**Six-axis arc welding robot on a stand**

**Who and why**
- Small fabrication shops order it from our catalogue to weld repeat parts in steel. They have one welder to spare and no robot engineer.
- It comes as one unit: arm, stand, wire feeder, wire spool and torch. Cabinet and welding source are separate goods.

**Targets**
- 300 a year.
- Payload 6 kg at the tool flange; reach 1.42 m from the waist axis to the wrist centre.
- Axis speeds, waist to flange: 202, 198, 198, 296, 198 and 247 deg/s.
- Waist swing of at least 280 degrees.
- Repeatability of 0.1 mm at the wire tip.
- Complete with a full spool: 300 kg at most.
- Works over benches 800 mm high; the anchored foot fits in 500 x 500 mm.

**In use**
- The torch cable must not hang where it can catch on the work. It wears out, so the shop changes it without opening a joint.
- The arm holds its pose when power fails, and still knows its position after a year unplugged.
- Indoors, with spatter and grinding dust. ISO 10218-1 applies.

**Must fit**
- Customers' own tables: four M16 on a 264 mm square.
- Spools 270 mm across and 102 mm wide, bore 50.5 mm, with 12 kg of 1.2 mm wire.
- An air-cooled 350 A torch with a 22 mm cable.
- Our cabinet: six 220 V servo drives, connected by one power lead and one signal lead.

**Cost**
- Parts and labour below EUR 9,000, without cabinet and source.

**Our shop**
- We are a machine builder with a small fitting team.
- We can't grind gear teeth in house.
- No single pattern or mould may cost more than EUR 3,000.

---

**What full stretch asks of the shoulder**

The worst load is the arm held out level. I split the 1.42 m into a shoulder 155 mm ahead of the waist axis, a 615 mm upper arm, and a forearm that is 640 mm long and 140 mm above the elbow axis. Stretched, that gives 155 + 615 + √(640² + 140²) = 1,425 mm to the wrist centre.

I take the 6 kg as a load beside the torch, which is the harder reading. At the flange it hangs 1.37 m from the shoulder and costs 6 × 9.81 × 1.37 = 81 N m. With the links and the torch I estimate 411 N m. A cycloidal reducer of size 40 is rated at 416 N m and peaks at 1,029; size 20, at 167 N m, is far too small. A spring balancer would relieve the joint, but it adds a cylinder, two pivots and cost. I leave it out, and every kilogram beyond the shoulder now counts.

That decides where the wire goes. Spool and wire weigh 12.7 kg. On the elbow they would add 12.7 × 9.81 × 0.615 = 77 N m, so they ride on the turret. The 3.3 kg feeder goes behind the elbow, in line with the forearm, where it pushes wire straight into a short torch cable. A free conduit joins the two.

**A torch cable that can't catch**

A cable slung outside the forearm is cheap, but it swings into clamps and fixtures. I run it along the roll axis, through a forked forearm and out of a hollow flange. This choice shapes the whole front of the arm.

The roll joint needs a large-bore strain wave reducer. Two fixed aluminium tubes line it. The outer one is 48 mm across and keeps the leads off the turning input, whose bore is 50. The inner one, 28 mm across, carries the torch cable. The outer tube is 45 inside, which leaves 8.5 mm all round for the two 7 mm leads to the wrist motors. These leads take up the roll in a two-turn coil in the forearm's root.

For the cable change, the rear end is a 16 mm power pin, with no part thicker than the 22 mm cable. With its set screw and the collision mount's screws out, the cable is drawn forward through the wrist with both ends made up. A swivel keeps the twist axis from winding it up.

**Driving a wrist with a hole in it**

A twist motor on the flange's own axis would block the cable, and motors beside the wrist would make it too bulky for corner joints. Both wrist motors therefore lie in the forearm's root, about 390 and 320 mm behind the bend axis. Long toothed belts under the side covers drive the wrist.

The bend axis has a 24 to 36 belt and a flat 50 to 1 strain wave unit in one cheek. The twist drive enters through the other cheek: a 16 to 72 belt, a 16 to 24 bevel pair, then a 13-tooth pinion on a 75-tooth hollow gear, 38.9 to 1 in all.

Play matters here, because the bent torch puts the wire tip about 132 mm off the twist axis. The last gear pair has 0.1 mm of play at a radius of 37.5 mm, which would be 0.1 × 132 / 37.5 = 0.35 mm at the wire. So I add a sprung split gear that takes up this play. The lapped and shimmed bevels leave 0.8 minutes of arc, or 0.03 mm.

**A waist that swings with seven cables inside**

A motor in line with a solid reducer is the simplest waist, but then the harness must wrap round the outside. I take a hollow reducer instead and put the motor behind the shoulder, on a 22 to 78 gear pair. The cables rise through a lined tube of 36 mm bore. Between a bush in the turret and a clip in the base at least 0.85 m of them lies free, so 160 degrees of swing twists them by 160 / 0.85 = 188 degrees a metre. A steel block under the turret meets a lug in the base just past 160 degrees each way.

**Torque, axis by axis**

- Waist: by estimate 55 kg m² at full stretch, without the motor's rotor. The rated 490 N m gives 9 rad/s², or 0.4 s to full speed. The motor gives 6.4 × 115 = 736 N m before losses.
- Shoulder: 411 N m against 416 rated. The motor gives 6.4 × 121 = 774.
- Elbow: by estimate 120 N m against 167. The motor gives 2.4 × 121 = 290.
- Roll: about 16 N m with the wrist bent square, against 70.
- Bend: 6 × 9.81 × 0.17 = 10 N m with the load's centre 70 mm ahead of the flange, and about 5 for the torch, against 25.
- Twist: 4 N m with the load 70 mm off the axis. The motor gives 0.32 × 38.9 = 12.5 before losses; I rate it at 10.

At the asked speeds the four larger axes turn their motors at 3,880 to 3,990 rpm. That is below their 5,000 limit but above their rated 3,000, so top speed is for moves, not for steady running.

**Links at 300 a year**

Sand casting suits the pattern limit; permanent moulds don't. Base and turret are grey iron, since weight near the waist costs no lifting torque. Upper arm, elbow, forearm and wrist are A356 aluminium; iron of the same shape would weigh about 2.7 times as much. The upper arm is a closed box with 6 mm walls. At its narrowest, 116 by 63 mm, even the full peak torque bends it with only 1,029 N m / 50 cm³ = 21 MPa, against a fatigue strength of about 60 for sand-cast A356-T6, so the section is there for stiffness. The core leaves through two windows, which the harness clamps later close. The patterns have about 1.5 degrees of draft, and most milled faces 2 or 3 mm of stock.

The feeder's bracket, the arm's hub caps and the motor plates are laser-cut sheet, and the roll hub and its sleeve are turned, so none of them needs tooling. Bracket, motor plates and the harness clamps' plates are aluminium: in steel they would weigh 1.17 kg more and add 9.81 × (0.63 × 0.55 + 0.39 × 0.32 + 0.15 × 0.93) = 6 N m at the shoulder, which would take it past its rating. By estimate the bracket's shelf sags 0.8 mm under the feeder, where steel would give 0.3; the torch cable has 2 mm all round in its tube to take that up. Threads in this sheet are short, so M5 screws are tightened there with 3 N m and M4 with 1.5. The small rubber parts are pressed in simple two-part moulds. The five spur gears are hobbed and case hardened here, and a gear shop grinds their flanks. Motors, reducers, belts, bearings and the bevel pair come from catalogues.

The stand is a welded 200 mm square tube between two plates. At 600 mm high, it puts the shoulder 1,000 mm above the floor, 200 above the bench.

**Putting it together, and getting back in**

The waist reducer goes under the turret, the turret on the base, then the cable tube and the harness. Base and stand are bolted together before the shoulder's reducer, the arm and the elbow go on. The wrist is built on the bench and set in the fork; the bend reducer and the twist cartridge then enter from the two sides. The forearm, still without its covers, is screwed to the roll hub from behind. Dowels clock the links, and setting pins or engraved marks zero the axes.

Belts are tensioned by sliding their motors. The grease plugs of shoulder and elbow are reached from outside or under a cap, and the backup cells hang under the lid of the connector box.

**Check against the brief**

- Reach: met, 1,425 mm.
- Payload: not shown yet. At full stretch with the torch as well I estimate 411 N m with the load at the flange, 415 with its centre 70 mm ahead, against 416 rated. With the torch counted in the 6 kg it lies further below the rating. With steel sheet on the arm it would be 415 + 6 = 421, a miss by 1 per cent. The aluminium leaves only 1 N m on an estimate, so before release the shoulder's load must be summed again from weighed parts. If it passes 416, the joint needs a larger reducer or the balancer.
- Speeds: to be tested under load; ratios and motor limits allow them.
- Waist swing: met, 320 degrees against 280.
- Repeatability: to be tested. The waist's gear pair alone has 0.16 mm of play, which at full stretch is 0.16 × 1,425 / (78 × 32.54) = 0.09 mm at the wrist centre and, with the torch pointing ahead, about 0.12 at the wire, some 1.9 m out. That is over the 0.1 asked where a point is approached from both sides, so this pair needs a closer mesh or a split gear too, and the play of all axes must be summed at the wire before the test.
- Mass: met by estimate, 184 kg of arm, 57 of stand and 21 of welding gear and wire, 262 in all against 300.
- Bench height and foot: met; the shoulder is 1,000 − 800 = 200 mm above the bench, and the foot is 440 mm square against 500.
- Torch cable: the change is met, as it is drawn out forward. It lies open in the fork and for about 30 mm in front of the feeder; how far it bows out there at a sharp bend is to be tested.
- Power failure: to be tested. All six motors have spring-applied brakes; the shoulder's must hold 415 / 121 = 3.4 N m. Waist, shoulder and elbow have hard stops. The ISO 10218-1 assessment is still to be done.
- Position memory: met, 2 × 2.4 Ah / 0.2 mA = 24,000 h, about 2.7 years against one.
- Spatter and dust: to be tested; the belts lie under covers.
- Tables, spool, torch and cabinet: met. The base has four holes for M16 screws on a 264 mm square, the spool's 50.5 mm bore goes on a 50 mm spindle, the 350 A torch's 22 mm cable runs in a 26 mm bore, and six 220 V motors connect through one power and one signal socket.
- Cost and pattern limit: not costed; parts, labour and each pattern must be priced before release. Sand castings, untooled sheet parts, catalogue drives and the missing balancer serve it.

Four weak spots remain. The waist's gear pair has too much play for the wire at full stretch. The shoulder has no reserve for a heavier torch. The waist harness lives by twisting, so it needs an endurance test, and cables rated for at least 188 degrees a metre, where many torsion cables stop at 180. The wire conduit has 1.9 m free, and I estimate that the furthest pose takes 1.78, so it must not be shortened when it is replaced, and whether it stays slack in that pose must be tried on the first arm.

design.py (build123d, millimetres) builds the pieces and their assembly, and ends with product, the parts list, where each made piece names the folder of its shop programs. Its other words: bodies: what moves as one, the first standing still; joins: how the copies of a body hold; joints: a tree, each at 0 in the pose drawn; holds_by: the pair that keeps a setting, or hand, or load; couples: gears, screws, belts and cables; cables: drawn only; order: each copy with the way it comes from, and how far; show: about six seconds of the product at work; stands: false if it is held, hung or bolted down; mounted: what a wall, door or bench holds; yearly: how many are made in a year; spec: the ratings, loads, sizes and flows of such a product; drives: what moves each axis; tools: tool points with their payload. Part 1 of 6:

FILE: design.py
"""Six-axis arc welding robot with a hollow wrist: 1.42 m reach, 6 kg, on its stand, with spool, feeder and torch."""
import math
from bisect import bisect
from functools import cache
from itertools import accumulate
from typing import NamedTuple

from build123d import *


# ---------------------------------------------------------------- axes
# Each link has its own frame: x forward along the link, y to the robot's left, z up.
STAND_H = 600
SHOULDER_X, SHOULDER_Z = 155, 400
ARM_L = 615
ROLL_Z = 140  # roll axis above the elbow axis
FOREARM_L = 640
FLANGE_X = 100
WAIST_NOW, SHOULDER_NOW, ELBOW_NOW, ROLL_NOW, BEND_NOW, TWIST_NOW = -2, 64, -30, 10, 81, 0  # from the upright pose
X, Y, Z = Vector(1, 0, 0), Vector(0, 1, 0), Vector(0, 0, 1)

BASE = Pos(0, 0, STAND_H) * Rot(0, 0, -90)
TURRET = BASE * Rot(0, 0, WAIST_NOW)
ARM = TURRET * Pos(SHOULDER_X, 0, SHOULDER_Z) * Rot(0, SHOULDER_NOW - 90, 0)
ELBOW = ARM * Pos(ARM_L, 0, 0) * Rot(0, 90 + ELBOW_NOW, 0)
FORE = ELBOW * Pos(FOREARM_L, 0, ROLL_Z) * Rot(ROLL_NOW, 0, 0)
WRIST = FORE * Rot(0, BEND_NOW, 0)
TOOL = WRIST * Pos(FLANGE_X, 0, 0) * Rot(TWIST_NOW, 0, 0) * Rot(0, 90, 0)  # z out of the flange

# ---------------------------------------------------------------- machined features
PITCH = {3: 0.5, 4: 0.7, 5: 0.8, 6: 1, 8: 1.25, 10: 1.5, 12: 1.75, 16: 2}
TAP_DRILL = {3: 2.5, 4: 3.3, 5: 4.2, 6: 5, 8: 6.8, 10: 8.5, 12: 10.2, 16: 14}
CLEAR = {3: 3.4, 4: 4.5, 5: 5.5, 6: 6.6, 8: 9, 10: 11, 12: 13.5, 16: 18}
HEAD = {3: 5.5, 4: 7, 5: 8.5, 6: 10, 8: 13, 10: 16, 12: 18, 16: 24}  # ISO 4762
SOCKET = {3: 2.5, 4: 3, 5: 4, 6: 5, 8: 6, 10: 8, 12: 10, 16: 14}
BUTTON_SCREW = (4, 8, 7.6, 2.2)  # thread, length, and its head's diameter and height
DRAFT = 1.5
SLOPE = math.tan(math.radians(DRAFT))
STOCK, SMALL_STOCK = 3, 2  # on the machined faces of castings; the latter on small ones and on spot faces
SLIP = 0.03  # a pilot is this much under its bore
PRESS, LIGHT_PRESS = 0.02, 0.008  # a bearing's ring, and a miniature one's, is this much tight on its seat
SEAT_PLAY = 0.01  # round the outer ring of a bearing that is pressed on its shaft only
UP = (Align.CENTER, Align.CENTER, Align.MIN)
DOWEL, LINK_DOWEL, TORCH_DOWEL = (0, 4, 10), (0, 8, 20), (0, 3, 8)  # ISO 2338; they clock each link to the next
ZERO_PIN = 6  # a setting pin goes through two reamed holes when an axis stands at its zero
ZERO_PLATE = (16, 12, 3)  # where there is no room for a pin, the engraved lines of two plates meet
KEY_UP = {3: 1.2, 5: 2, 6: 2.5}  # how far a DIN 6885 key of this width stands out of its shaft


def frame(origin, out, along=None):
    """The plane at origin whose z is out."""
    out = Vector(out)
    return Plane(Vector(origin), x_dir=along or (Y if abs(out.X) > 0.9 else X), z_dir=out)


def at(origin, out=Z, along=None, turn=0):
    return frame(origin, out, along).location * Rot(0, 0, turn)


def spun(points, origin=(0, 0, 0), out=Z):
    """The solid of revolution of (radius, height) points about out."""
    return at(origin, out) * Solid.revolve(Face(Wire.make_polygon([(r, 0, h) for r, h in points])), 360, Axis.Z)


def ring(centre, out, circle, angles, start=0):
    """Points on a bolt circle: a number of them evenly spaced, or at the listed angles."""
    angles = [start + 360 * k / angles for k in range(angles)] if isinstance(angles, int) else angles
    plane = frame(centre, out)
    return [plane.from_local_coords((circle / 2 * math.cos(math.radians(a)), circle / 2 * math.sin(math.radians(a)), 0)) for a in angles]


def corners(centre, out, wide, high):
    plane = frame(centre, out)
    return [plane.from_local_coords((u * wide / 2, v * high / 2, 0)) for u, v in ((1, 1), (-1, 1), (-1, -1), (1, -1))]


def shifted(points, by):
    return [Vector(p) + by for p in points]


def polygon(points, radius=0):
    """A face in the xy plane; a point's third number, or else radius, rounds its corner."""
    face = Face(Wire.make_polygon([(p[0], p[1], 0) for p in points]))
    face = face if face.normal_at().Z > 0 else -face
    for p in points:
        if r := (p[2] if len(p) > 2 else radius):
            face = face.fillet_2d(r, [face.vertices().sort_by_distance((p[0], p[1], 0))[0]])
    return face


def oblong(x0, x1, y0, y1, radius=0):
    return polygon([(x0, y0), (x1, y0), (x1, y1), (x0, y1)], radius)


def stack(plane, *levels, ruled=True):
    """A loft through (height, face) levels above a plane."""
    return Solid.make_loft([plane.offset(h) * f.outer_wire() for h, f in levels], ruled)


def drafted(plane, x0, x1, y0, y1, radius, height, edge=0):
    """A block that stands on the plane and narrows by the draft; edge bevels its top."""
    insets = [(0, 0), (height - edge, SLOPE * (height - edge))] + [(height - edge * 0.3, SLOPE * height + edge * 0.3), (height, SLOPE * height + edge)] * (edge > 0)
    return stack(plane, *[(h, oblong(x0 + i, x1 - i, y0 + i, y1 - i, radius - i)) for h, i in insets])


def wedge(pull, along, start, end, reach=200):
    """What lies between two faces across along that lean in by the draft, both ways from the parting through the origin."""
    return stack(frame((0, 0, 0), pull, along), *[(h, oblong(start + (i := SLOPE * abs(h)), end - i, -2 * reach, 2 * reach)) for h in (-reach, 0, reach)])


class Seat(NamedTuple):
    """A round recess: the middle of its floor, the way that it opens, diameter, height of the cut, lead-in at its mouth."""
    floor: Vector
    out: Vector
    d: float
    height: float
    lead: float = 0

    def cutters(self):
        r, h, c = self.d / 2, self.height, self.lead
        return [spun([(0, 0), (r, 0), *([(r, h - c), (r + c, h)] if c else [(r, h)]), (0, h)], self.floor, self.out)]


class Holes(NamedTuple):
    """Holes from points on a face. kind: drill, bore (reamed or bored), tap (blind), tap through. sink: a counterbore's diameter and its height above the points."""
    points: list
    out: Vector
    d: float
    depth: float
    kind: str = "drill"
    sink: tuple = ()

    def cutters(self):
        r, h = self.d / 2, self.depth
        side = [(0, -h), (r, -h)]
        if self.kind == "tap":
            core, low = TAP_DRILL[self.d] / 2, h + 2 * PITCH[self.d]
            side = [(0, -low - core * math.tan(math.radians(20))), (core, -low), (core, -h), (r, -h)]
        top = [(r, 0), (self.sink[0] / 2, 0), (self.sink[0] / 2, self.sink[1]), (0, self.sink[1])] if self.sink else [(r, 0), (0, 0)]
        return [spun(side + top, p, self.out) for p in self.points]

    def threads(self):
        return [thread(self.d, PITCH[self.d], p, Vector(p) - self.out * self.depth) for p in self.points]


class Flat(NamedTuple):
    """A milled face or pocket: its floor, its outline in that plane, height of the cut."""
    floor: Plane
    outline: Face
    height: float

    def cutters(self):
        return [Solid.extrude(self.floor * self.outline, self.floor.z_dir * self.height)]


class Groove(NamedTuple):
    """A slot with round ends, as one end mill leaves it: its floor, the ends of its middle line in that plane, width, height of the cut."""
    floor: Plane
    start: tuple
    end: tuple
    width: float
    height: float

    def cutters(self):
        return Flat(self.floor, wrapped([(*self.start, self.width / 2), (*self.end, self.width / 2)]), self.height).cutters()


def machine(*features):
    """Cuts the features from the part being built."""
    for feature in features:
        add(feature.cutters(), mode=Mode.SUBTRACT)


def half_section(points):
    """The sketch of (radius, z) points, to be revolved about z."""
    return Face(Wire.make_polygon([(r, 0, z) for r, z in points]))


def rounded_off(v):
    return [round(c, 4) + 0.0 for c in Vector(v)]


def thread(d, pitch, start, end, male=False):
    return {"male": male, "d": d, "pitch": pitch, "from": rounded_off(start), "to": rounded_off(end)}


def dowel_holes(points, out, dowel, tight=False):
    """Reamed for half of a dowel (bore, diameter, length), which is pressed into one piece and slides into the other."""
    return Holes(points, out, dowel[1] + 0.02 * (not tight), dowel[2] / 2 + 0.5, "bore")


# ---------------------------------------------------------------- sculpted bodies
def section(x, y0, y1, z0, z1, n, mid, slope, side):
    """The outline across X at x: y0 to y1 wide at height mid, z0 to z1 high. n: 2 an ellipse, 3 full, 6 nearly square; (above, below) if they differ. Both halves lean in from mid by slope, the draft."""
    y, half, edges = (y0 + y1) / 2, (y1 - y0) / 2, []
    for high, power in zip((z1 - mid, z0 - mid), n if isinstance(n, tuple) else (n, n)):
        if abs(high) < 1e-6:
            edges.append(Edge.make_line((x, y1, mid), (x, y0, mid)))
            continue
        lean = min(slope * abs(high), 0.6 * half)
        turns = [k * math.pi / 400 for k in range(401)]
        rise = [abs(math.sin(t)) ** (2 / power) if 0 < k < 400 else 0 for k, t in enumerate(turns)]
        fine = [Vector(x, y + (half - lean * r) * math.copysign(abs(math.cos(t)) ** (2 / power), math.cos(t)), mid + high * r) for t, r in zip(turns, rise)]
        run = [0, *accumulate((b - a).length for a, b in zip(fine, fine[1:]))]
        spots = [(bisect(run, s := run[-1] * k / 12) - 1, s) for k in range(1, 12)]
        points = [fine[0], *(fine[i] + (fine[i + 1] - fine[i]) * ((s - run[i]) / (run[i + 1] - run[i])) for i, s in spots), fine[-1]]
        ways = [Vector(0, -lean, way * high).normalized() * (run[-1] / 12) for way in (1, -1)]
        edges.append(Edge.make_spline(points, ways, parameters=list(range(13)), scale=False))
    return Wire([edges[side < 0], Edge.make_line((x, y0, mid), (x, y1, mid))] if side else edges)


def rounded(s, depth, how):
    """Rows that close the end s over depth: a "dome", a barrel about "y" or "z" (which narrows at its tip, for draft), or "flat" with an edge of that radius."""
    x, y0, y1, z0, z1, n, mid = s
    y, out = (y0 + y1) / 2, []
    for f in (0.12, 0.2, 0.3, 0.4, 0.5, 0.6, 0.7, 0.8, 0.87, 0.93, 0.97, 0.99, 1):
        fy, fz = {"dome": (f, f), "y": (1, f), "z": (f, 1 - (1 - f) ** 4 * 1.3), "flat": (1, 1)}[how]
        edge = abs(depth) * (1 - f) * (how == "flat")
        out.append((x + depth * (1 - math.sqrt(1 - f * f)), y + (y0 - y) * fy + edge, y + (y1 - y) * fy - edge, mid + (z0 - mid) * fz + edge, mid + (z1 - mid) * fz - edge, n, mid))
    return out


def even(rows):
    """Rows at even steps, on curves that pass through the given ones and never overshoot them: a loft through uneven sections bulges."""
    flat = [(*r[:5], *(r[5] if isinstance(r[5], tuple) else (r[5], r[5])), r[6]) for r in rows]
    steps = [math.hypot(b[0] - a[0], max(abs(v - u) for u, v in zip(a[1:5], b[1:5]))) for a, b in zip(flat, flat[1:])]
    rates = [[(v - u) / h for u, v in zip(a, b)] for a, b, h in zip(flat, flat[1:], steps)]
    slopes = [rates[0], *([2 * p * q / (p + q) if p * q > 0 else 0 for p, q in zip(a, b)] for a, b in zip(rates, rates[1:])), rates[-1]]
    out, count = [], min(max(round(sum(steps) / 15), 20), 40)
    for i in range(count):
        s, k = i * sum(steps) / (count - 1), 0
        while k < len(steps) - 1 and s > steps[k]:
            s, k = s - steps[k], k + 1
        t, h = s / steps[k], steps[k]
        r = [(1 + 2 * t) * (1 - t) ** 2 * a + t * (1 - t) ** 2 * h * p + t * t * (3 - 2 * t) * b + t * t * (t - 1) * h * q for a, b, p, q in zip(flat[k], flat[k + 1], slopes[k], slopes[k + 1])]
        out.append((*r[:5], (r[5], r[6]), r[7]))
    return out


def laid(rows, wall, start, end, past):
    rows = [(*r[:5], r[5] if len(r) > 5 else 2.5, r[6] if len(r) > 6 else (r[3] + r[4]) / 2) for r in rows]
    if wall:
        slope = lambda k, i: (rows[min(k + 1, len(rows) - 1)][i] - rows[max(k - 1, 0)][i]) / (rows[min(k + 1, len(rows) - 1)][0] - rows[max(k - 1, 0)][0])
        rows = [(r[0], *(r[i] + wall * math.hypot(1, slope(k, i)) * (1 if i % 2 else -1) for i in range(1, 5)), *r[5:]) for k, r in enumerate(rows)]
    for way, how in ((1, start), (-1, end)):
        first, rest = (rows[0], rows[1:]) if way > 0 else (rows[-1], rows[-2::-1])
        first = (first[0] + way * (wall if how else -past * bool(wall)), *first[1:])
        rows = ((rounded(first, way * max(how[0] - wall, 1), how[1]) if how else [first]) + rest)[::way]
    return even(rows)


def body(rows, wall=0.0, start=None, end=None, side=0, past=1.0, draft=1.5, plane=Plane.XY):
    """A smooth solid along X through rows (x, y0, y1, z0, z1, n, mid); n and mid may be left off; mid = z0 (a flat bottom) is for solid bodies with square or dome ends only.
    start, end: (depth, "dome", "y", "z" or "flat") closes that end inside the first or last x, round or with an edge radius, and the next row lies further in than depth; None cuts it square and leaves it open.
    With wall: the room inside, which runs past an open end. side: 1 or -1 gives only what lies above or below mid; a room then reaches 1 past it, so that a half shell is the one less the other. plane: where X, Y and Z lie."""
    rows = [(*r[:6], r[6] - side * bool(wall)) for r in laid(rows, wall, start, end, past)]
    near = [(rows[max(k - 1, 0)], rows[min(k + 1, len(rows) - 1)]) for k in range(len(rows))]
    steep = [min(math.hypot(1, max(abs(b[1] - a[1]), abs(b[2] - a[2])) / (b[0] - a[0])), 4) for a, b in near]
    return Solid.make_loft([plane * section(*r, math.tan(math.radians(draft)) * s, side) for r, s in zip(rows, steep)])


def wrapped(circles, inset=0):
    """The face inside a line drawn anticlockwise round circles (x, y, radius; negative for a hollow), set in by inset."""
    circles, runs, edges = [(Vector(x, y), r - inset) for x, y, r in circles], [], []
    for (a, ra), (b, rb) in zip(circles, circles[1:] + circles[:1]):
        out = (b - a).normalized().rotate(Axis.Z, -math.degrees(math.acos((ra - rb) / (b - a).length)))
        runs.append((a + out * ra, b + out * rb))
    for (start, end), (after, _) in zip(runs, runs[1:] + runs[:1]):
        edges += [Edge.make_line(start, end), Edge.make_tangent_arc(end, end - start, after)]
    return Face(Wire(edges))


# ---------------------------------------------------------------- standard parts
@cache
def make_cap_screw(d, length):  # ISO 4762
    tip, top = 0.1 * d, HEAD[d] / 2
    with BuildPart() as screw:
        revolve(half_section([(0, -length), (d / 2 - tip, -length), (d / 2, tip - length), (d / 2, 0), (top, 0), (top, d - tip), (top - tip, d), (0, d)]), Axis.Z)
        with BuildSketch(Plane.XY.offset(d)):
            RegularPolygon(SOCKET[d] / 2, 6, major_radius=False)
        extrude(amount=-0.55 * d, mode=Mode.SUBTRACT)
    return screw.part


def make_button_screw():  # ISO 7380
    d, length, top, high = BUTTON_SCREW
    with BuildPart() as screw:
        with BuildSketch(Plane.XZ):
            with BuildLine():
                Polyline((0.2 * top, high), (0, high), (0, -length), (0.4 * d, -length), (d / 2, 0.1 * d - length), (d / 2, 0), (top / 2, 0), (top / 2, 0.15 * high))
                RadiusArc((0.2 * top, high), (top / 2, 0.15 * high), 0.55 * top)
            make_face()
        revolve(axis=Axis.Z)
        with BuildSketch(Plane.XY.offset(high)):
            RegularPolygon(1.25, 6, major_radius=False)
        extrude(amount=-1.3, mode=Mode.SUBTRACT)
    return screw.part


@cache
def make_blanking_plug(hole):
    """z = 0 is the underside of its head."""
    r = hole / 2 + 0.2
    with BuildPart() as plug:
        revolve(half_section([(0, -6.5), (r - 0.6, -6.5), (r, -5.5), (r, 0), (r + 1.5, 0), (r + 1.5, 0.8), (r + 1, 1.2), (0, 1.2)]), Axis.Z)
    return plug.part


@cache
def make_set_screw(d, length):  # ISO 4026
    with BuildPart() as screw:
        revolve(half_section([(0, -length), (0.38 * d, -length), (d / 2, 0.12 * d - length), (d / 2, 0), (0, 0)]), Axis.Z)
        with BuildSketch():
            RegularPolygon(d / 4, 6, major_radius=False)
        extrude(amount=-0.4 * length, mode=Mode.SUBTRACT)
    return screw.part


@cache
def make_sleeve(bore, d, length):
    """Washers, spacers, pins, buffers, bushes, cells, and a coil spring's room."""
    with BuildPart() as sleeve:
        Cylinder(d / 2, length, align=UP)
        if bore:
            Hole(bore / 2)
    return sleeve.part


@cache
def make_bearing_ring(bore, d, width, outer):
    part = (d - bore) / 6  # the inner ring's wall; the outer ring is drawn with its shields, and with the balls that run in the inner ring's groove
    r0, r1 = bore / 2 + part + 0.05 * outer, d / 2 - part
    way = [(r0, 0.7 * width), (r0 - 0.3 * part, 0.6 * width), (r0 - 0.3 * part, 0.4 * width), (r0, 0.3 * width)]
    with BuildPart() as race:
        if outer:
            revolve(half_section([(r0, 0.3), (r1, 0.3), (r1, 0), (d / 2, 0), (d / 2, width), (r1, width), (r1, width - 0.3), (r0, width - 0.3), *way]), Axis.Z)
        else:
            revolve(half_section([(r0, 0), (bore / 2, 0), (bore / 2, width), (r0, width), *way]), Axis.Z)
    return race.part


@cache
def make_lip_seal(bore, d, width):
    """Its air side is z = 0."""
    lip = [(0.93, 0), (1, 0.1), (1, 0.9), (0.93, 1), (0.72, 1), (0.72, 0.28), (0.34, 0.28), (0.4, 0.9), (0.2, 0.95), (0, 0.74), (0, 0.68), (0.18, 0.28), (0.2, 0)]
    with BuildPart() as seal:
        revolve(half_section([(bore / 2 + a * (d - bore) / 2, b * width) for a, b in lip]), Axis.Z)
    return seal.part


@cache
def make_o_ring(bore, cord):
    with BuildPart() as seal:
        Torus((bore + cord) / 2, cord / 2)
    return seal.part


def make_wave_washer(bore, d, sheet, high):
    wave = (high - sheet) / 2
    rim = lambda r: Edge.make_spline([(r * math.cos(a := math.radians(10 * k)), r * math.sin(a), wave + wave * math.cos(3 * a)) for k in range(36)], periodic=True)
    with BuildPart() as washer:
        extrude(Face.make_surface_from_curves(rim(bore / 2), rim(d / 2)), amount=sheet, dir=Z)
    return washer.part


def make_circlip(groove, thick, wide, lug, gap):  # DIN 471
    inner, across = groove / 2, gap / 2 + 2.5
    with BuildPart() as clip:
        with BuildSketch():
            with Locations((0, 0.2 * wide)):
                Circle(inner + 0.8 * wide)
            with Locations((-across, -0.6 * inner), (across, -0.6 * inner)):
                Rectangle(5, inner + lug, align=(Align.CENTER, Align.MAX))
            Circle(inner + lug, mode=Mode.INTERSECT)
            Circle(inner, mode=Mode.SUBTRACT)
            Rectangle(gap, inner + 2 * lug, align=(Align.CENTER, Align.MAX), mode=Mode.SUBTRACT)
            with Locations(*[(x, 3 - inner - lug) for x in (-across, across)]):
                Circle(1.25, mode=Mode.SUBTRACT)
        extrude(amount=thick)
    return clip.part


def make_thin_nut(d, across, high):  # ISO 4035
    with BuildPart() as nut:
        with BuildSketch():
            RegularPolygon(across / 2, 6, major_radius=False)
            Circle(d / 2, mode=Mode.SUBTRACT)
        extrude(amount=high)
        revolve(half_section([(0, 0), (across / 2, 0), (across / 2 + 1.7, 1), (across / 2 + 1.7, high - 1), (across / 2, high), (0, high)]), Axis.Z, mode=Mode.INTERSECT)
    return nut.part


WELD_CLIP, HARNESS_CLIP, LEAD_CLIP = 25, 30, 19  # diameters of the bundles that the P-clips hold
P_CLIP_W = 12  # width of the steel band
P_CLIP_T = 0.8  # thickness of the band
P_CLIP_LINER = 1.5  # thickness of the rubber under the band
P_CLIP_BEND = 1.5  # inner radius of the upper leg's bend
P_CLIP_HOLE = 5.3  # screw hole
P_CLIP_END = 6  # from the screw to the legs' end
P_CLIP_BARE = 8  # from the screw to the rubber on the lower leg
P_CLIP_GAP = 14  # what the rubber leaves free of the loop
P_CLIP_WIDE = 14.4  # width over the rubber
P_CLIP_LEGS = 2 * P_CLIP_T + 0.2  # under the screw's head


def clip_screw(d):
    """From the bundle's axis to the screw."""
    return d / 2 + 4.5


def clip_height(d):
    """From the seat to the bundle's axis."""
    return d / 2 + P_CLIP_LINER + P_CLIP_T


def make_p_clip_band(d):
    end = clip_screw(d) + P_CLIP_END
    r, b = d / 2 + P_CLIP_LINER + P_CLIP_T / 2, P_CLIP_BEND + P_CLIP_T / 2  # to the middle of the band: the loop, the upper leg's bend
    zl, zu = r + P_CLIP_T / 2, 1.5 * P_CLIP_T + 0.2
    fall = math.asin((zl - zu - b) / (r + b))
    xb = (r + b) * math.cos(fall)
    deg = math.degrees(fall)
    with BuildPart() as band:
        with BuildLine(Plane.XZ) as path:
            Line((end, P_CLIP_T / 2), (0, P_CLIP_T / 2))
            CenterArc((0, zl), r, -90, -270 - deg)
            CenterArc((xb, zu + b), b, 180 - deg, 90 + deg)
            Line((xb, zu), (end, zu))
        with BuildSketch(Plane(origin=(end, 0, P_CLIP_T / 2), x_dir=(0, 1, 0), z_dir=(-1, 0, 0))):
            Rectangle(P_CLIP_W, P_CLIP_T)
        sweep(path=path.line)
        with Locations((clip_screw(d), 0)):
            Cylinder(P_CLIP_HOLE / 2, 10, mode=Mode.SUBTRACT)
        fillet(band.edges().filter_by(Axis.Z).group_by(Axis.X)[-1], 0.4 * P_CLIP_W)  # the legs' rounded ends
    return band.part


def make_p_clip_liner(d):
    r = d / 2 + P_CLIP_LINER  # the band's inside
    zl = r + P_CLIP_T
    with BuildPart() as liner:
        with BuildSketch(Plane.YZ) as channel:  # a channel that grips the band's edges
            with Locations((0, (P_CLIP_T + P_CLIP_LINER - 0.8) / 2)):
                Rectangle(P_CLIP_WIDE, P_CLIP_T + P_CLIP_LINER + 0.8)
            with Locations((0, P_CLIP_T / 2)):
                Rectangle(P_CLIP_W + 0.1, P_CLIP_T + 0.1, mode=Mode.SUBTRACT)
            with Locations((0, -0.5)):
                Rectangle(P_CLIP_W - 4, 1.2, mode=Mode.SUBTRACT)
        extrude(amount=clip_screw(d) - P_CLIP_BARE)
        revolve(channel.sketch, axis=Axis((0, 0, zl), (0, 1, 0)), revolution_arc=360 - math.degrees(P_CLIP_GAP / r))
        split(bisect_by=Plane.XY)  # the screw presses the lips flat on the face below
    return liner.part


PARALLEL_KEY_SQUARE_B = 3  # width
PARALLEL_KEY_SQUARE_H = 3  # height
PARALLEL_KEY_SQUARE_L = 6  # length
PARALLEL_KEY_SQUARE_CHAMFER = 0.2  # chamfer of all edges


def make_parallel_key_square_key():
    with BuildPart() as key:
        Box(PARALLEL_KEY_SQUARE_L, PARALLEL_KEY_SQUARE_B, PARALLEL_KEY_SQUARE_H, align=(Align.CENTER, Align.CENTER, Align.MIN))
        chamfer(key.edges(), PARALLEL_KEY_SQUARE_CHAMFER)
    return key.part


@cache
def make_grease_plug():  # M8
    with BuildPart() as plug:
        revolve(half_section([(0, -8), (3.4, -8), (4, -7.4), (4, 0), (6, 0), (6, 2.5), (5.5, 3), (0, 3)]), Axis.Z)
        with BuildSketch(Plane.XY.offset(3)):
            RegularPolygon(2, 6, major_radius=False)
        extrude(amount=-4, mode=Mode.SUBTRACT)
    return plug.part


# ---------------------------------------------------------------- servo motors: the flange is z = 0, the shaft points to +z, the plugs to +x
class Motor(NamedTuple):
    name: str
    side: float
    corner: float
    pilot: float
    pilot_h: float
    circle: float
    screw: int
    flange: float
    body: float
    length: float
    cap: float
    shaft: float
    shaft_l: float
    key: float  # 0: a flat
    grams: int
    tapped: bool = False

    @property
    def main(self):
        """A main axis' motor stands in its reducer's grease: it has an O-ring, and a thread in its shaft's end."""
        return self.side >= 80


MOTOR_12 = Motor("AC servo motor 130, 2 kW, 6.4 N m at 3000 rpm, 5000 rpm at most, 220 V, 24 V brake, 17-bit absolute encoder", 130, 165, 110, 6, 145, 8, 12, 120, 162, 76, 22, 55, 6, 8600)
MOTOR_3 = Motor("AC servo motor 80, 750 W, 2.4 N m at 3000 rpm, 5000 rpm at most, 220 V, 24 V brake, 17-bit absolute encoder", 80, 104, 70, 5, 90, 6, 8, 94, 114, 66, 19, 40, 6, 3000)
MOTOR_4 = Motor("AC servo motor 60, 400 W, 1.27 N m at 3000 rpm, 5000 rpm at most, 220 V, 24 V brake, 17-bit absolute encoder", 60, 80, 50, 3, 70, 5, 9, 103, 130, 52, 14, 30, 5, 1800, True)
MOTOR_5 = Motor("AC servo motor 60, 200 W, 0.64 N m at 3000 rpm, 5000 rpm at most, 220 V, 24 V brake, 17-bit absolute encoder", 60, 80, 50, 3, 70, 5, 7, 82, 102, 52, 11, 25, 0, 1300)
MOTOR_6 = Motor("AC servo motor 40, 100 W, 0.32 N m at 3000 rpm, 5000 rpm at most, 220 V, 24 V brake, 17-bit absolute encoder", 40, 54, 30, 2.5, 46, 4, 5, 80, 100, 37, 8, 25, 0, 700)
SHAFT_FLAT = 0.5  # depth of the flat for a set screw
END_SCREW = 6


def motor_points(m, z=0):
    return ring((0, 0, z), Z, m.circle, 4 if m.side > 40 else 2, 45)


def motor_plugs(m):
    """The tips of the power and encoder plugs, and their diameters; the small motors have one plug for both, on the encoder's cap."""
    if not m.main:
        return [(Vector(m.side / 2 + 1, 0, -(m.body + m.length) / 2), 14)]
    return [(Vector(0.66 * m.side, 0, 0.2 * m.side - m.body), 0.22 * m.side), (Vector(0.56 * m.side, 0, -(m.body + m.length) / 2), 0.15 * m.side)]


def motor_rooms(m):
    """Radius of the bore, and the ends of the stator, the brake and the encoder, from the front."""
    return 0.4 * m.side, -m.flange - 2, -0.68 * m.body, -0.72 * m.body, 5 - m.body, -m.body - 2, 4 - m.length


@cache
def make_motor_case(m):
    bore, front, _, _, back, cap_front, cap_back = motor_rooms(m)
    step = (m.length - m.body) * 0.3
    with BuildPart() as case:
        with BuildSketch():
            Rectangle(m.side, m.side)
            Circle(m.corner / 2, mode=Mode.INTERSECT)
        extrude(amount=-m.body)
        chamfer(case.faces().sort_by(Axis.Z)[0].edges(), 0.03 * m.side)
        with BuildSketch(Plane.XY.offset(-m.flange)):  # room for the screws along the corners
            with PolarLocations(m.circle / 2 + m.screw, 4, 45):
                SlotCenterToCenter(2 * m.screw, HEAD[m.screw] + 1.5)
        extrude(amount=-m.body, mode=Mode.SUBTRACT)
        with BuildSketch(Plane.XY.offset(-0.7 * m.body)):  # joint of the brake housing
            Rectangle(m.side + 2, m.side + 2)
            Rectangle(m.side - 1.2, m.side - 1.2, mode=Mode.SUBTRACT)
        extrude(amount=-0.8, mode=Mode.SUBTRACT)
        revolve(half_section([(0, -m.body), (0.44 * m.side + 1, -m.body), (m.cap / 2, -m.body - step), (m.cap / 2, 3 - m.length), (m.cap / 2 - 3, -m.length), (0, -m.length)]), Axis.Z)
        if m is MOTOR_12:  # heads of the screws that hold the rear cover
            with Locations((0, 0, -m.body - 4)):
                with PolarLocations(0.4 * m.side, 4, 45):
                    add(make_cap_screw(6, 8), rotation=(180, 0, 0))
        with BuildSketch(Plane.XY.offset(-m.length)):  # the cap's sunk screws
            with PolarLocations(m.cap / 2 - 7, 4, 45):
                Circle(3)
                Circle(2.5, mode=Mode.SUBTRACT)
                RegularPolygon(1.25, 6, major_radius=False)
        extrude(amount=1.5, mode=Mode.SUBTRACT)
        revolve(half_section([(0, 0), (m.pilot / 2 - SLIP / 2, 0), (m.pilot / 2 - SLIP / 2, m.pilot_h - 0.5), (m.pilot / 2 - 0.5, m.pilot_h), (0, m.pilot_h)]), Axis.Z)
        if m.main:  # groove for the O-ring
            revolve(half_section([(m.pilot / 2 - 1.2, 1.5), (m.pilot / 2, 1.5), (m.pilot / 2, 3.6), (m.pilot / 2 - 1.2, 3.6)]), Axis.Z, mode=Mode.SUBTRACT)
        for tip, d in motor_plugs(m):
            add(spun([(0, 0), (d / 2 - 1, 0), (d / 2, -1), (d / 2, -7), (d / 2 - 1.5, -7), (d / 2 - 1.5, -tip.X), (0, -tip.X)], tip, X))
        machine(Seat(Z * back, Z, 2 * bore, front - back), Seat(Z * cap_back, Z, m.cap - 8, cap_front - cap_back), Seat(Z * cap_back, Z, m.shaft + 0.1, m.length + m.pilot_h))
        machine(Holes(motor_points(m), Z, m.screw if m.tapped else CLEAR[m.screw], m.flange))
    return case.part


@cache
def make_motor_stator(m):
    bore, front, back, *_ = motor_rooms(m)
    gap, head = 0.56 * bore + 0.5, 0.12 * (front - back)
    with BuildPart() as stator:
        revolve(half_section([(gap + 1, front - 1), (bore - 2, front - 1), (bore - 2, front - head), (bore, front - head), (bore, back + head), (bore - 2, back + head), (bore - 2, back), (gap + 1, back),
                              (gap + 1, back + head), (gap, back + head), (gap, front - head), (gap + 1, front - head)]), Axis.Z)
    return stator.part


@cache
def make_motor_brake(m):
    bore, _, _, front, back, *_ = motor_rooms(m)
    with BuildPart() as brake:
        revolve(half_section([(m.shaft / 2 + 1, back), (bore, back), (bore, front), (0.8 * bore + 0.5, front), (0.8 * bore + 0.5, front - 4.3), (m.shaft / 2 + 1, front - 4.3)]), Axis.Z)
    return brake.part


@cache
def make_motor_encoder(m):
    *_, front, back = motor_rooms(m)
    with BuildPart() as encoder:
        revolve(half_section([(m.shaft / 2 + 0.5, front), (m.cap / 2 - 6, front), (m.cap / 2 - 6, back + 2), (0, back + 2), (0, front - 7), (m.shaft / 2 + 0.5, front - 7)]), Axis.Z)
    return encoder.part


@cache
def make_motor_rotor(m):
    bore, front, back, disc, _, cap_front, _ = motor_rooms(m)
    r, core, head = m.shaft / 2, 0.56 * bore, 0.12 * (front - back)
    with BuildPart() as rotor:
        revolve(half_section([(0, m.shaft_l), (r - 0.5, m.shaft_l), (r, m.shaft_l - 0.5), (r, front - 0.1), (r + 2, front - 0.1), (r + 2, front - head), (core, front - head), (core, back + head), (r, back + head),
                              (r, disc), (0.8 * bore, disc), (0.8 * bore, disc - 4.2), (r, disc - 4.2), (r, cap_front - 6), (0, cap_front - 6)]), Axis.Z)
        if m.key:
            with Locations((r, 0, m.shaft_l - 2)):
                Box(2 * KEY_UP[m.key], m.key, 0.65 * m.shaft_l, align=(Align.CENTER, Align.CENTER, Align.MAX))
            machine(*[Holes([Z * m.shaft_l], Z, END_SCREW, 17)] * m.main)
        else:
            with Locations((r - SHAFT_FLAT, 0, m.pilot_h + 1)):
                Box(2, m.shaft, m.shaft_l, align=(Align.MIN, Align.CENTER, Align.MIN), mode=Mode.SUBTRACT)
    return rotor.part


# ---------------------------------------------------------------- reducers: the case's flange seats on z = 0, the output looks to +z
class Reducer(NamedTuple):
    name: str
    d: float
    flange: float
    circle: float
    count: int
    screw: int
    pilot: float
    pilot_l: float
    nose: float
    nose_z: float
    out_d: float
    out_z: float
    out_circle: float
    out_count: object
    out_screw: int
    out_depth: float
    bore: float
    grams: tuple
    dowel: tuple
    dowel_turn: float


REDUCER_1 = Reducer("cycloidal reducer, hollow, size 50, 32.54 to 1, 490 N m", 222, 20, 204, 8, 10, 182, 18, 176, 42, 140, 50, 112, 9, 10, 20, 66, (6400, 7400, 800), LINK_DOWEL, 20)
REDUCER_2 = Reducer("cycloidal reducer, size 40, 121 to 1, 416 N m", 190, 22, 175, 16, 8, 160, 33, 160, 31, 135, 43, 90, 6, 12, 24, 38, (3900, 5100, 300), LINK_DOWEL, 30)
REDUCER_3 = Reducer("cycloidal reducer, size 20, 121 to 1, 167 N m", 145, 18, 133, 16, 6, 124, 28, 122, 25, 105, 35, 66, 6, 10, 20, 32, (1900, 2650, 150), LINK_DOWEL, 30)
REDUCER_4 = Reducer("large-bore strain wave reducer with pilot flange, size 32, 50 to 1, 76 N m", 147, 11, 132, 12, 5, 115, 32.5, 115, 21, 97, 25, 80, 12, 5, 7.5, 60, (2800, 780, 440), DOWEL, 15)
REDUCER_5 = Reducer("flat strain wave reducer with input shaft, size 20, 50 to 1, 25 N m", 82, 6, 76, 8, 3, 0, 0, 0, 0, 68, 16, 60, range(45, 316, 18), 3, 7, 40, (260, 330, 90), DOWEL, 0)
RATIO_1, RATIO_23, RATIO_45 = 32.54, 121, 50
HUB_1_D, HUB_1_PILOT, HUB_1_BORE, HUB_1_Z = 96, 66, 50, -28  # the hub of the first reducer, for the centre gear
HUB_1_HOLES = Holes(ring((0, 0, HUB_1_Z), -Z, 82, 6), -Z, 6, 9)
INPUT_4_D, INPUT_4_Z, INPUT_4_BORE, INPUT_4_CIRCLE = 70, -39.5, 50, 60
INPUT_4_HOLES = Holes(ring((0, 0, INPUT_4_Z), -Z, INPUT_4_CIRCLE, 6), -Z, 4, 6)
INPUT_5_D, INPUT_5_Z = 10, -23


def case_points(r, z=0):
    return ring((0, 0, z), Z, r.circle, r.count, 180 / r.count)


def output_holes(r):
    return Holes(ring((0, 0, r.out_z), Z, r.out_circle, r.out_count), Z, r.out_screw, r.out_depth)


def output_dowel(r, centre=None, out=Z):
    """The dowel's hole in the output; with centre and out, the way that the output looks, its hole in the link."""
    points = ring(Z * r.out_z if centre is None else centre, out, r.out_circle, [r.dowel_turn])
    return dowel_holes(points, out if centre is None else -out, r.dowel, centre is None)


def output_slot(r, centre, out=Z):
    """The pilot centres the link, so the dowel stands in a slot that points at the axis, and only clocks it"""
    hole = output_dowel(r, centre, out)
    floor = frame(hole.points[0] + out * hole.depth, -out, hole.points[0] - centre)
    return Flat(floor, wrapped([(side * DOWEL_SLIDE, 0, hole.d / 2) for side in (-1, 1)]), hole.depth)


def carrier_back(r):
    """Where the turning part ends inside the case."""
    return 2.3 if r is REDUCER_4 else -r.pilot_l


@cache
def make_reducer_case(r):
    back, pilot, inside = carrier_back(r), r.pilot / 2 - SLIP / 2, r.out_d / 2 + 0.1
    race = [(inside, r.nose_z), (inside, 15.1), (inside + 4, 15.1), (inside + 4, 4.9), (inside, 4.9)]
    rear = [(inside, back - 0.3), (r.bore / 2, back - 0.3), (r.bore / 2, -r.pilot_l)] if r is REDUCER_4 else [(inside, back)]
    with BuildPart() as case:
        revolve(half_section([*race, *rear, (pilot - 1, -r.pilot_l), (pilot, 1 - r.pilot_l), (pilot, 0), (r.d / 2, 0), (r.d / 2, r.flange - 1), (r.d / 2 - 1, r.flange),
                              (r.nose / 2, r.flange), (r.nose / 2, r.nose_z - 1), (r.nose / 2 - 1, r.nose_z)]), Axis.Z)
        machine(Holes(case_points(r, r.flange), Z, CLEAR[r.screw], r.flange))
    return case.part


@cache
def make_reducer_output(r):
    out, back = r.out_d / 2 - SLIP / 2, carrier_back(r)
    with BuildPart() as carrier:
        revolve(half_section([(r.bore / 2, back), (out, back), (out, 5), (out + 4, 5), (out + 4, 15), (out, 15), (out, r.out_z - 0.5), (out - 0.5, r.out_z), (r.bore / 2, r.out_z)]), Axis.Z)
        machine(output_holes(r), output_dowel(r), *[Seat(Z * -0.1, Z, r.bore + 6.2, 6.2)] * (r is REDUCER_1))
    return carrier.part


def make_waist_reducer_hub():
    r, journal = REDUCER_1, REDUCER_1.bore / 2 - 0.05
    with BuildPart() as hub:
        revolve(half_section([(HUB_1_BORE / 2, 10), (journal, 10), (journal, 6), (journal + 3, 6), (journal + 3, 0), (journal, 0), (journal, -r.pilot_l - 0.2), (HUB_1_D / 2, -r.pilot_l - 0.2), (HUB_1_D / 2, HUB_1_Z),
                              (HUB_1_PILOT / 2 - SLIP / 2, HUB_1_Z), (HUB_1_PILOT / 2 - SLIP / 2, HUB_1_Z - 6), (HUB_1_BORE / 2, HUB_1_Z - 6)]), Axis.Z)
        machine(HUB_1_HOLES)
    return hub.part


GEAR_NOSE = {MOTOR_12: 31, MOTOR_3: 27}  # an input gear's length beyond the motor shaft


def make_input_gear(r, m):
    """Bored and keyed for the motor, in the motor's coordinates."""
    start, end, sleeve = m.pilot_h + 5, m.shaft_l + GEAR_NOSE[m], r.bore / 2 - 1
    with BuildPart() as gear:
        revolve(half_section([(m.shaft / 2 + 0.01, start), (sleeve, start), (sleeve, m.shaft_l + 5), (0.6 * sleeve, m.shaft_l + 9), (0.6 * sleeve, end), (CLEAR[END_SCREW] / 2, end),
                              (CLEAR[END_SCREW] / 2, m.shaft_l), (m.shaft / 2 + 0.01, m.shaft_l)]), Axis.Z)
        with Locations((0, 0, start)):
            Box(m.shaft / 2 + KEY_UP[m.key] + 0.3, m.key + 0.02, m.shaft_l - start, align=(Align.MIN, Align.CENTER, Align.MIN), mode=Mode.SUBTRACT)
    return gear.part


def make_roll_reducer_input():
    r = REDUCER_4
    with BuildPart() as shaft:
        revolve(half_section([(INPUT_4_BORE / 2, INPUT_4_Z), (INPUT_4_D / 2 - SLIP / 2, INPUT_4_Z), (INPUT_4_D / 2 - SLIP / 2, -r.pilot_l - 0.2), (r.bore / 2 - 0.1, -r.pilot_l - 0.2),
                              (r.bore / 2 - 0.1, r.out_z + 1), (INPUT_4_BORE / 2, r.out_z + 1)]), Axis.Z)
        machine(INPUT_4_HOLES)
    return shaft.part


def make_bend_reducer_case():
    """Its flange lies behind the seat, so that the unit goes in from outside the cheek."""
    r, rim = REDUCER_5, REDUCER_5.d / 2 - SLIP / 2
    with BuildPart() as case:
        revolve(half_section([(INPUT_5_D / 2 + 0.05, -r.flange - 3), (14, -r.flange - 3), (16, -r.flange), (rim, -r.flange), (rim, -0.5), (rim - 0.5, 0), (24, 0), (24, 4), (26, 4), (26, 8),
                              (r.bore / 2, 8), (r.bore / 2, 0), (INPUT_5_D / 2 + 0.05, 0)]), Axis.Z)
        machine(Holes(case_points(r), Z, CLEAR[r.screw], r.flange))
    return case.part


def make_bend_reducer_output():
    r, rim = REDUCER_5, REDUCER_5.out_d / 2 - SLIP / 2
    with BuildPart() as drum:
        revolve(half_section([(24.1, 0.3), (rim, 0.3), (rim, r.out_z - 0.5), (rim - 0.5, r.out_z), (0, r.out_z), (0, 13), (r.bore / 2, 13), (r.bore / 2, 8.1), (26.1, 8.1), (26.1, 3.9), (24.1, 3.9)]), Axis.Z)
        machine(output_holes(r), output_dowel(r))
    return drum.part


def make_bend_reducer_input():
    r = REDUCER_5.bore / 2 - 0.1
    with BuildPart() as shaft:
        revolve(half_section([(0, INPUT_5_Z), (INPUT_5_D / 2 - 0.5, INPUT_5_Z), (INPUT_5_D / 2, INPUT_5_Z + 0.5), (INPUT_5_D / 2, 0.1), (r, 0.1), (r, 12.9), (0, 12.9)]), Axis.Z)
        with Locations((INPUT_5_D / 2 - SHAFT_FLAT, 0, INPUT_5_Z)):
            Box(2, INPUT_5_D, 12, align=(Align.MIN, Align.CENTER, Align.MIN), mode=Mode.SUBTRACT)
    return shaft.part


# ---------------------------------------------------------------- toothed belts, HTD 3M, 9 wide, and their pulleys
BELT_PITCH, BELT_W, BELT_BACK, BELT_LAND, BELT_TOOTH = 3, 9, 0.8, 0.38, 1.1
PULLEY_FACE, PULLEY_RIM = 10, 1


class Belt(NamedTuple):
    teeth: int
    small: int
    large: int

    @property
    def radii(self):
        return self.small * BELT_PITCH / math.tau, self.large * BELT_PITCH / math.tau

    @property
    def span(self):
        """The distance between the pulleys at which the belt is taut."""
        (r1, r2), span = self.radii, self.teeth * BELT_PITCH / 2
        for _ in range(20):
            a = math.asin((r1 - r2) / span)
            span = (self.teeth * BELT_PITCH - r1 * (math.pi + 2 * a) - r2 * (math.pi - 2 * a)) / (2 * math.cos(a))
        return span

    @property
    def lean(self):
        return math.asin((self.radii[0] - self.radii[1]) / self.span)

    def point(self, s, h):
        """s along the loop from the top of the small pulley, h outside the pitch line."""
        (r1, r2), a, span = self.radii, self.lean, self.span
        run, wrap = span * math.cos(a), r2 * (math.pi - 2 * a)
        if s < run:
            return (r1 + h) * math.sin(a) + s * math.cos(a), (r1 + h) * math.cos(a) - s * math.sin(a)
        if s < run + wrap:
            t = math.pi / 2 - a - (s - run) / r2
            return span + (r2 + h) * math.cos(t), (r2 + h) * math.sin(t)
        if (s := s - run - wrap) < run:
            return span + (r2 + h) * math.sin(a) - s * math.cos(a), -(r2 + h) * math.cos(a) - s * math.sin(a)
        t = a - math.pi / 2 - (s - run) / r1
        return (r1 + h) * math.cos(t), (r1 + h) * math.sin(t)

    def phase(self, large):
        """How far a pulley is turned so that its grooves take the belt's teeth."""
        start = BELT_PITCH / 2 - self.span * math.cos(self.lean) * large
        return math.degrees(math.pi / 2 - self.lean - start / self.radii[large]) % (360 / self[1 + large]) + 180 * large


BELT_4, BELT_5, BELT_6 = Belt(147, 56, 90), Belt(294, 24, 36), Belt(260, 16, 72)


def make_belt(b):
    tooth = [(-0.9, -BELT_LAND), (-0.45, -BELT_LAND - BELT_TOOTH), (0.45, -BELT_LAND - BELT_TOOTH), (0.9, -BELT_LAND)]
    inside = [b.point((k + 0.5) * BELT_PITCH + u, h + 0.04) for k in range(b.teeth) for u, h in tooth]
    top1, top2 = b.point(0, BELT_BACK), b.point(b.span * math.cos(b.lean), BELT_BACK)
    with BuildPart() as belt:
        with BuildLine(Plane.XY.offset(-BELT_W / 2)) as back:
            Line(top1, top2)
            ThreePointArc(top2, (b.span + b.radii[1] + BELT_BACK, 0), (top2[0], -top2[1]))
            Line((top2[0], -top2[1]), (top1[0], -top1[1]))
            ThreePointArc((top1[0], -top1[1]), (-b.radii[0] - BELT_BACK, 0), top1)
        extrude(Face(back.wire(), [Wire.make_polygon([(x, y, -BELT_W / 2) for x, y in inside])]), amount=BELT_W, dir=Z)
    return belt.part


class Pulley(NamedTuple):
    """The belt's middle is z = 0 and the hub lies below it; keyway and set screw look along +x."""
    teeth: int
    bore: float
    hub: float
    hub_l: float
    grams: int
    screw: int = 0
    screw_l: float = 0
    screw_z: float = 0
    key: float = 0

    @property
    def tip(self):
        return self.teeth * BELT_PITCH / math.tau - BELT_LAND

    def threads(self):
        reach = self.hub / 2 if self.hub_l else self.tip - BELT_TOOTH
        return Holes([Vector(reach, 0, self.screw_z)] * bool(self.screw), X, self.screw, reach - self.bore / 2 - KEY_UP.get(self.key, 0))

    def face(self, turn=0):
        groove = [(self.tip, -1.05), (self.tip - BELT_TOOTH - 0.15, -0.6), (self.tip - BELT_TOOTH - 0.15, 0.6), (self.tip, 1.05)]
        return polygon([(r * math.cos(t := math.radians(turn) + math.tau * k / self.teeth + u / self.tip), r * math.sin(t)) for k in range(self.teeth) for r, u in groove])


PULLEY_EDGE = PULLEY_FACE / 2 + PULLEY_RIM
PULLEY_4A, PULLEY_4B = Pulley(BELT_4.small, MOTOR_4.shaft, 30, 7, 80, 4, 6, -9.5, MOTOR_4.key), Pulley(BELT_4.large, 56, 68, 3, 100)
PULLEY_5A, PULLEY_5B = Pulley(BELT_5.small, MOTOR_5.shaft, 20, 6, 14, 3, 4, -9), Pulley(BELT_5.large, INPUT_5_D, 0, 0, 27, 4, 8, 0)
PULLEY_6A, PULLEY_6B = Pulley(BELT_6.small, MOTOR_6.shaft, 16, 6, 7, 3, 4, -9), Pulley(BELT_6.large, 10, 0, 0, 105, key=3)
PULLEY_4_EDGE, PULLEY_4_CIRCLE = 5.5, 74
PULLEY_4_HOLES = Holes(ring(Z * PULLEY_4_EDGE, Z, PULLEY_4_CIRCLE, 6), Z, CLEAR[3], 2 * PULLEY_4_EDGE)
PULLEY_6_SINK = Seat(Z * 4, Z, 13, PULLEY_EDGE - 4)  # for the shaft's end screw and its washer
PULLEY_6_RECESS = Seat(Z * (1.3 - PULLEY_EDGE), -Z, 28, 1.3)  # for the boss that holds the shaft's seal


def make_pulley(p, turn=0, *recesses):
    """turn: from the set screw to a groove."""
    with BuildPart() as pulley:
        extrude(p.face(turn), amount=PULLEY_FACE / 2, both=True)
        with Locations((0, 0, -PULLEY_EDGE), (0, 0, PULLEY_FACE / 2)):
            Cylinder(p.tip + 2, PULLEY_RIM, align=UP)
        if p.hub_l:
            with Locations((0, 0, -PULLEY_EDGE - p.hub_l)):
                Cylinder(p.hub / 2, p.hub_l, align=UP)
        Hole(p.bore / 2 + 0.01)
        if p.key:
            Box(p.bore / 2 + KEY_UP[p.key] + 0.2, p.key + 0.02, 4 * PULLEY_FACE, align=(Align.MIN, Align.CENTER, Align.CENTER), mode=Mode.SUBTRACT)
        machine(*[Seat(Z * p.screw_z, X, p.screw, p.tip + 3)] * bool(p.screw), *recesses)
    return pulley.part


def make_roll_pulley():
    """It has no flanges, so that it slides into its belt; its hub is a pilot for the sleeve."""
    p = PULLEY_4B
    with BuildPart() as pulley:
        extrude(p.face(), amount=PULLEY_4_EDGE, both=True)
        with Locations((0, 0, -PULLEY_4_EDGE - p.hub_l)):
            Cylinder((p.hub - SLIP) / 2, p.hub_l, align=UP)
        Hole(p.bore / 2)
        machine(PULLEY_4_HOLES)
    return pulley.part


# ---------------------------------------------------------------- gears, 20 degrees; a tooth looks along +x
class Gear(NamedTuple):
    module: float
    teeth: float
    shift: float = 0
    backlash: float = 0.06

    @property
    def pitch(self):
        return self.module * self.teeth / 2

    @property
    def tip(self):
        return self.pitch + self.module * (1 + self.shift)

    @property
    def root(self):
        return self.pitch - self.module * (1.25 - self.shift)

    def flank(self, steps=5):
        """(radius, angle from the tooth's middle), from root to tip."""
        angle = math.radians(20)
        base, involute = self.pitch * math.cos(angle), lambda a: math.tan(a) - a
        half = (self.module * (math.pi / 2 + 2 * self.shift * math.tan(angle)) - self.backlash) / (2 * self.pitch) + involute(angle)
        return [(r := self.root + (self.tip - self.root) * k / (steps - 1), half - involute(math.acos(min(base / r, 1)))) for k in range(steps)]

    def face(self):
        flank, edges = self.flank(), []
        spot = lambda r, t: Vector(r * math.cos(t), r * math.sin(t))
        for k in range(self.teeth):
            t, step = math.tau * k / self.teeth, math.tau / self.teeth
            rise, fall = [spot(r, t - a) for r, a in flank], [spot(r, t + a) for r, a in flank[::-1]]
            edges += [Edge.make_spline(rise), Edge.make_three_point_arc(rise[-1], spot(self.tip, t), fall[0]), Edge.make_spline(fall),
                      Edge.make_three_point_arc(fall[-1], spot(self.root, t + step / 2), spot(self.root, t + step - flank[0][1]))]
        return Face(Wire(edges))


BEVEL_MODULE, BEVEL_PINION, BEVEL_WHEEL, BEVEL_FACE, BEVEL_BORE, CROSS_PIN = 1.25, 16, 24, 6, 8, 3
BEVEL_THINNING = 0.01  # a lapped pair, set with shims: 0.8 minutes of play at the flange
BEVEL_HUBS = {BEVEL_PINION: (15 + LIGHT_PRESS, 21.9, 19.5), BEVEL_WHEEL: (14, 19, 15.5)}  # hub diameter, its end and its cross pin from the apex
BEVEL_SHOULDER = 17.6, 17  # the pinion's hub carries a bearing: the shoulder's diameter, and its face from the apex

def make_bevel_gear(teeth, mate, turn=0):
    """The apex of its cone is the origin, the hub lies toward +z; turn: from a tooth to the cross pin."""
    cone, radius, height = math.atan2(teeth, mate), BEVEL_MODULE * teeth / 2, BEVEL_MODULE * mate / 2
    spur, inner = Gear(BEVEL_MODULE, teeth / math.cos(cone), backlash=BEVEL_THINNING), 1 - BEVEL_FACE / math.hypot(radius, height)
    back = lambda u, v=0: Vector(radius + u * math.cos(cone), v, height - u * math.sin(cone))
    side = [(r * math.cos(a) - spur.pitch, r * math.sin(a)) for r, a in spur.flank(6)]
    side = [(side[0][0] - 0.4, side[0][1]), *side[1:]]
    heel = [back(u, -v) for u, v in side] + [back(u, v) for u, v in side[::-1]]
    tooth = Solid.make_loft([Wire.make_polygon([p * f for p in heel]) for f in (inner, 1)], True)
    root, low, (hub, end, pin) = back(spur.root - spur.pitch), back(spur.root - spur.pitch - 1), BEVEL_HUBS[teeth]
    (wide, face), heel_back = BEVEL_SHOULDER, [(low.X, low.Z), (hub / 2, low.Z + 0.2)]
    with BuildPart() as gear:
        revolve(half_section([(0, low.Z * inner), (low.X * inner, low.Z * inner), (root.X * inner, root.Z * inner), (root.X, root.Z), *([(wide / 2, face), (hub / 2, face)] if teeth == BEVEL_PINION else heel_back),
                              (hub / 2, end - 0.4), (hub / 2 - 0.4, end), (0, end)]), Axis.Z)
        with PolarLocations(0, teeth):
            add(tooth)
        Hole(BEVEL_BORE / 2 + 0.01)
        across = X.rotate(Axis.Z, turn)
        machine(Holes([Z * pin + across * hub], across, CROSS_PIN, 2 * hub))
    return gear.part


# ---------------------------------------------------------------- base
FOOT, FOOT_H, FOOT_BOLTS = 310, 24, 264
DRUM_R, DRUM_H, DRUM_IN = 149, 158, 137
DECK_LOW, DECK_TOP, CARRIER_Z = 70, 84, 88
BOX_X, BOX_W, BOX_H, BOX_WALL = -280, 230, 145, 9
LID_X, LID_SCREWS = -227, (84, 196)
PANEL_Z, PANEL_SCREWS = 72, (206, 116)
TUBE_1_D, TUBE_1_BORE, TUBE_1_FLANGE, TUBE_1_CIRCLE = 48, 40, 80, 66
STOP_R, STOP_LUG = 123, (114, 30, 140)  # the lug in the drum that the turret's block meets: its inner face, width and top
EARTH_Z, EARTH_PITCH = 13, 24  # a pad on the box's floor, with a bare face and a screw for each earth wire
EARTH_POINTS = [Vector(LID_X, y, EARTH_Z) for y in (-EARTH_PITCH, 0, EARTH_PITCH)]
STAND_DOWELS, DOWEL_SLIDE = [Vector(140, y, 0) for y in (-104, 104)], 1  # the second stands in a slot that points at the first, and only clocks the base
HARNESS_R, HARNESS_END, HARNESS_PAD = 112, 205, 56  # the harness lies in a loop under the deck: its radius, the angle at which a clip holds it, and the height of the clip's pad
HARNESS_SEAT = frame(ring(Z * HARNESS_PAD, Z, 2 * HARNESS_R, [HARNESS_END])[0], -Z, -X.rotate(Axis.Z, HARNESS_END))
ZERO_1 = ring((0, 0, 0), Z, 294, [220])[0]
FOOT_POINTS = corners((0, 0, FOOT_H), Z, FOOT_BOLTS, FOOT_BOLTS)
CARRIER_POINTS = ring((0, 0, DECK_LOW), -Z, REDUCER_1.out_circle, REDUCER_1.out_count)
BASE_CUTS = {
    "sole": Flat(frame((0, 0, 0), -Z), oblong(BOX_X - 40, FOOT / 2 + 30, -FOOT / 2 - 30, FOOT / 2 + 30), STOCK + 1),
    "underside of the deck": Seat(Z * DECK_LOW, -Z, 136, STOCK + 1),
    "foot bolts": Holes(FOOT_POINTS, Z, CLEAR[16], FOOT_H, sink=(32, 14)),
    "stand dowel": dowel_holes(STAND_DOWELS[:1], -Z, LINK_DOWEL),
    "stand dowel slot": Flat(frame(STAND_DOWELS[1] + Z * (LINK_DOWEL[2] / 2 + 0.5), -Z), wrapped([(0, side * DOWEL_SLIDE, LINK_DOWEL[1] / 2 + 0.01) for side in (-1, 1)]), LINK_DOWEL[2] / 2 + 0.5),
    "clip pad": Flat(HARNESS_SEAT, oblong(-14, 36, -16, 16, 8.5), STOCK + 1),
    "clip screw": Holes([HARNESS_SEAT.from_local_coords((clip_screw(HARNESS_CLIP), 0, 0))], -Z, 5, 10, "tap"),
    "carrier screws": Holes(CARRIER_POINTS, -Z, CLEAR[10], CARRIER_Z - DECK_LOW),
    "tube screws": Holes(ring((0, 0, DECK_LOW), -Z, TUBE_1_CIRCLE, 4, 45), -Z, 5, 11, "tap"),
    "rim": Seat(Z * DRUM_H, Z, 2 * DRUM_R + 16, STOCK + 1),
    "zero pin": Holes([ZERO_1 + Z * DRUM_H], Z, ZERO_PIN, 10, "bore"),
    "carrier pad": Seat(Z * (CARRIER_Z + 5), Z, 176, STOCK + 1),
    "carrier seat": Seat(Z * CARRIER_Z, Z, REDUCER_1.out_d, 5, 1),
    "tube seat": Seat(Z * DECK_LOW, Z, TUBE_1_D, CARRIER_Z - DECK_LOW, 0.5),
    "carrier dowel": output_slot(REDUCER_1, Z * CARRIER_Z, -Z),
    "earth screws": Holes(shifted(EARTH_POINTS, -Z * EARTH_Z), -Z, 6, EARTH_Z, "tap through"),
    "earth faces": Holes(EARTH_POINTS, Z, 6, 1, sink=(16, 4)),
    "lid face": Flat(frame((LID_X, 0, BOX_H), Z), oblong(-75, 59, -135, 135, 11), STOCK + 1),
    "lid window": Flat(frame((LID_X, 0, BOX_H - 16), Z), oblong(-36, 36, -88, 88, 11), 16),
    "lid screws": Holes(corners((LID_X, 0, BOX_H), Z, *LID_SCREWS), Z, 5, 9, "tap"),
    "panel face": Flat(frame((BOX_X, 0, PANEL_Z), -X), oblong(-150, 150, -105, 105), 8),
    "panel screws": Holes(corners((BOX_X, 0, PANEL_Z), -X, *PANEL_SCREWS), -X, 5, 10, "tap"),
}
BASE_CLAMPING = Holes(ring((0, 0, DECK_TOP), Z, 220, 4, 45), Z, 8, DECK_TOP - DECK_LOW)  # for clamping screws on the mill, then plugged
BASE_LOCATORS = Holes([Vector(x, y, FOOT_H + 2) for x in (-104, 104) for y in (-140, 140)], Z, 8, FOOT_H + 2 + STOCK)  # for pins in a fixture or a customer's plate
BASE_PARTING = Plane.XY.offset(-STOCK)
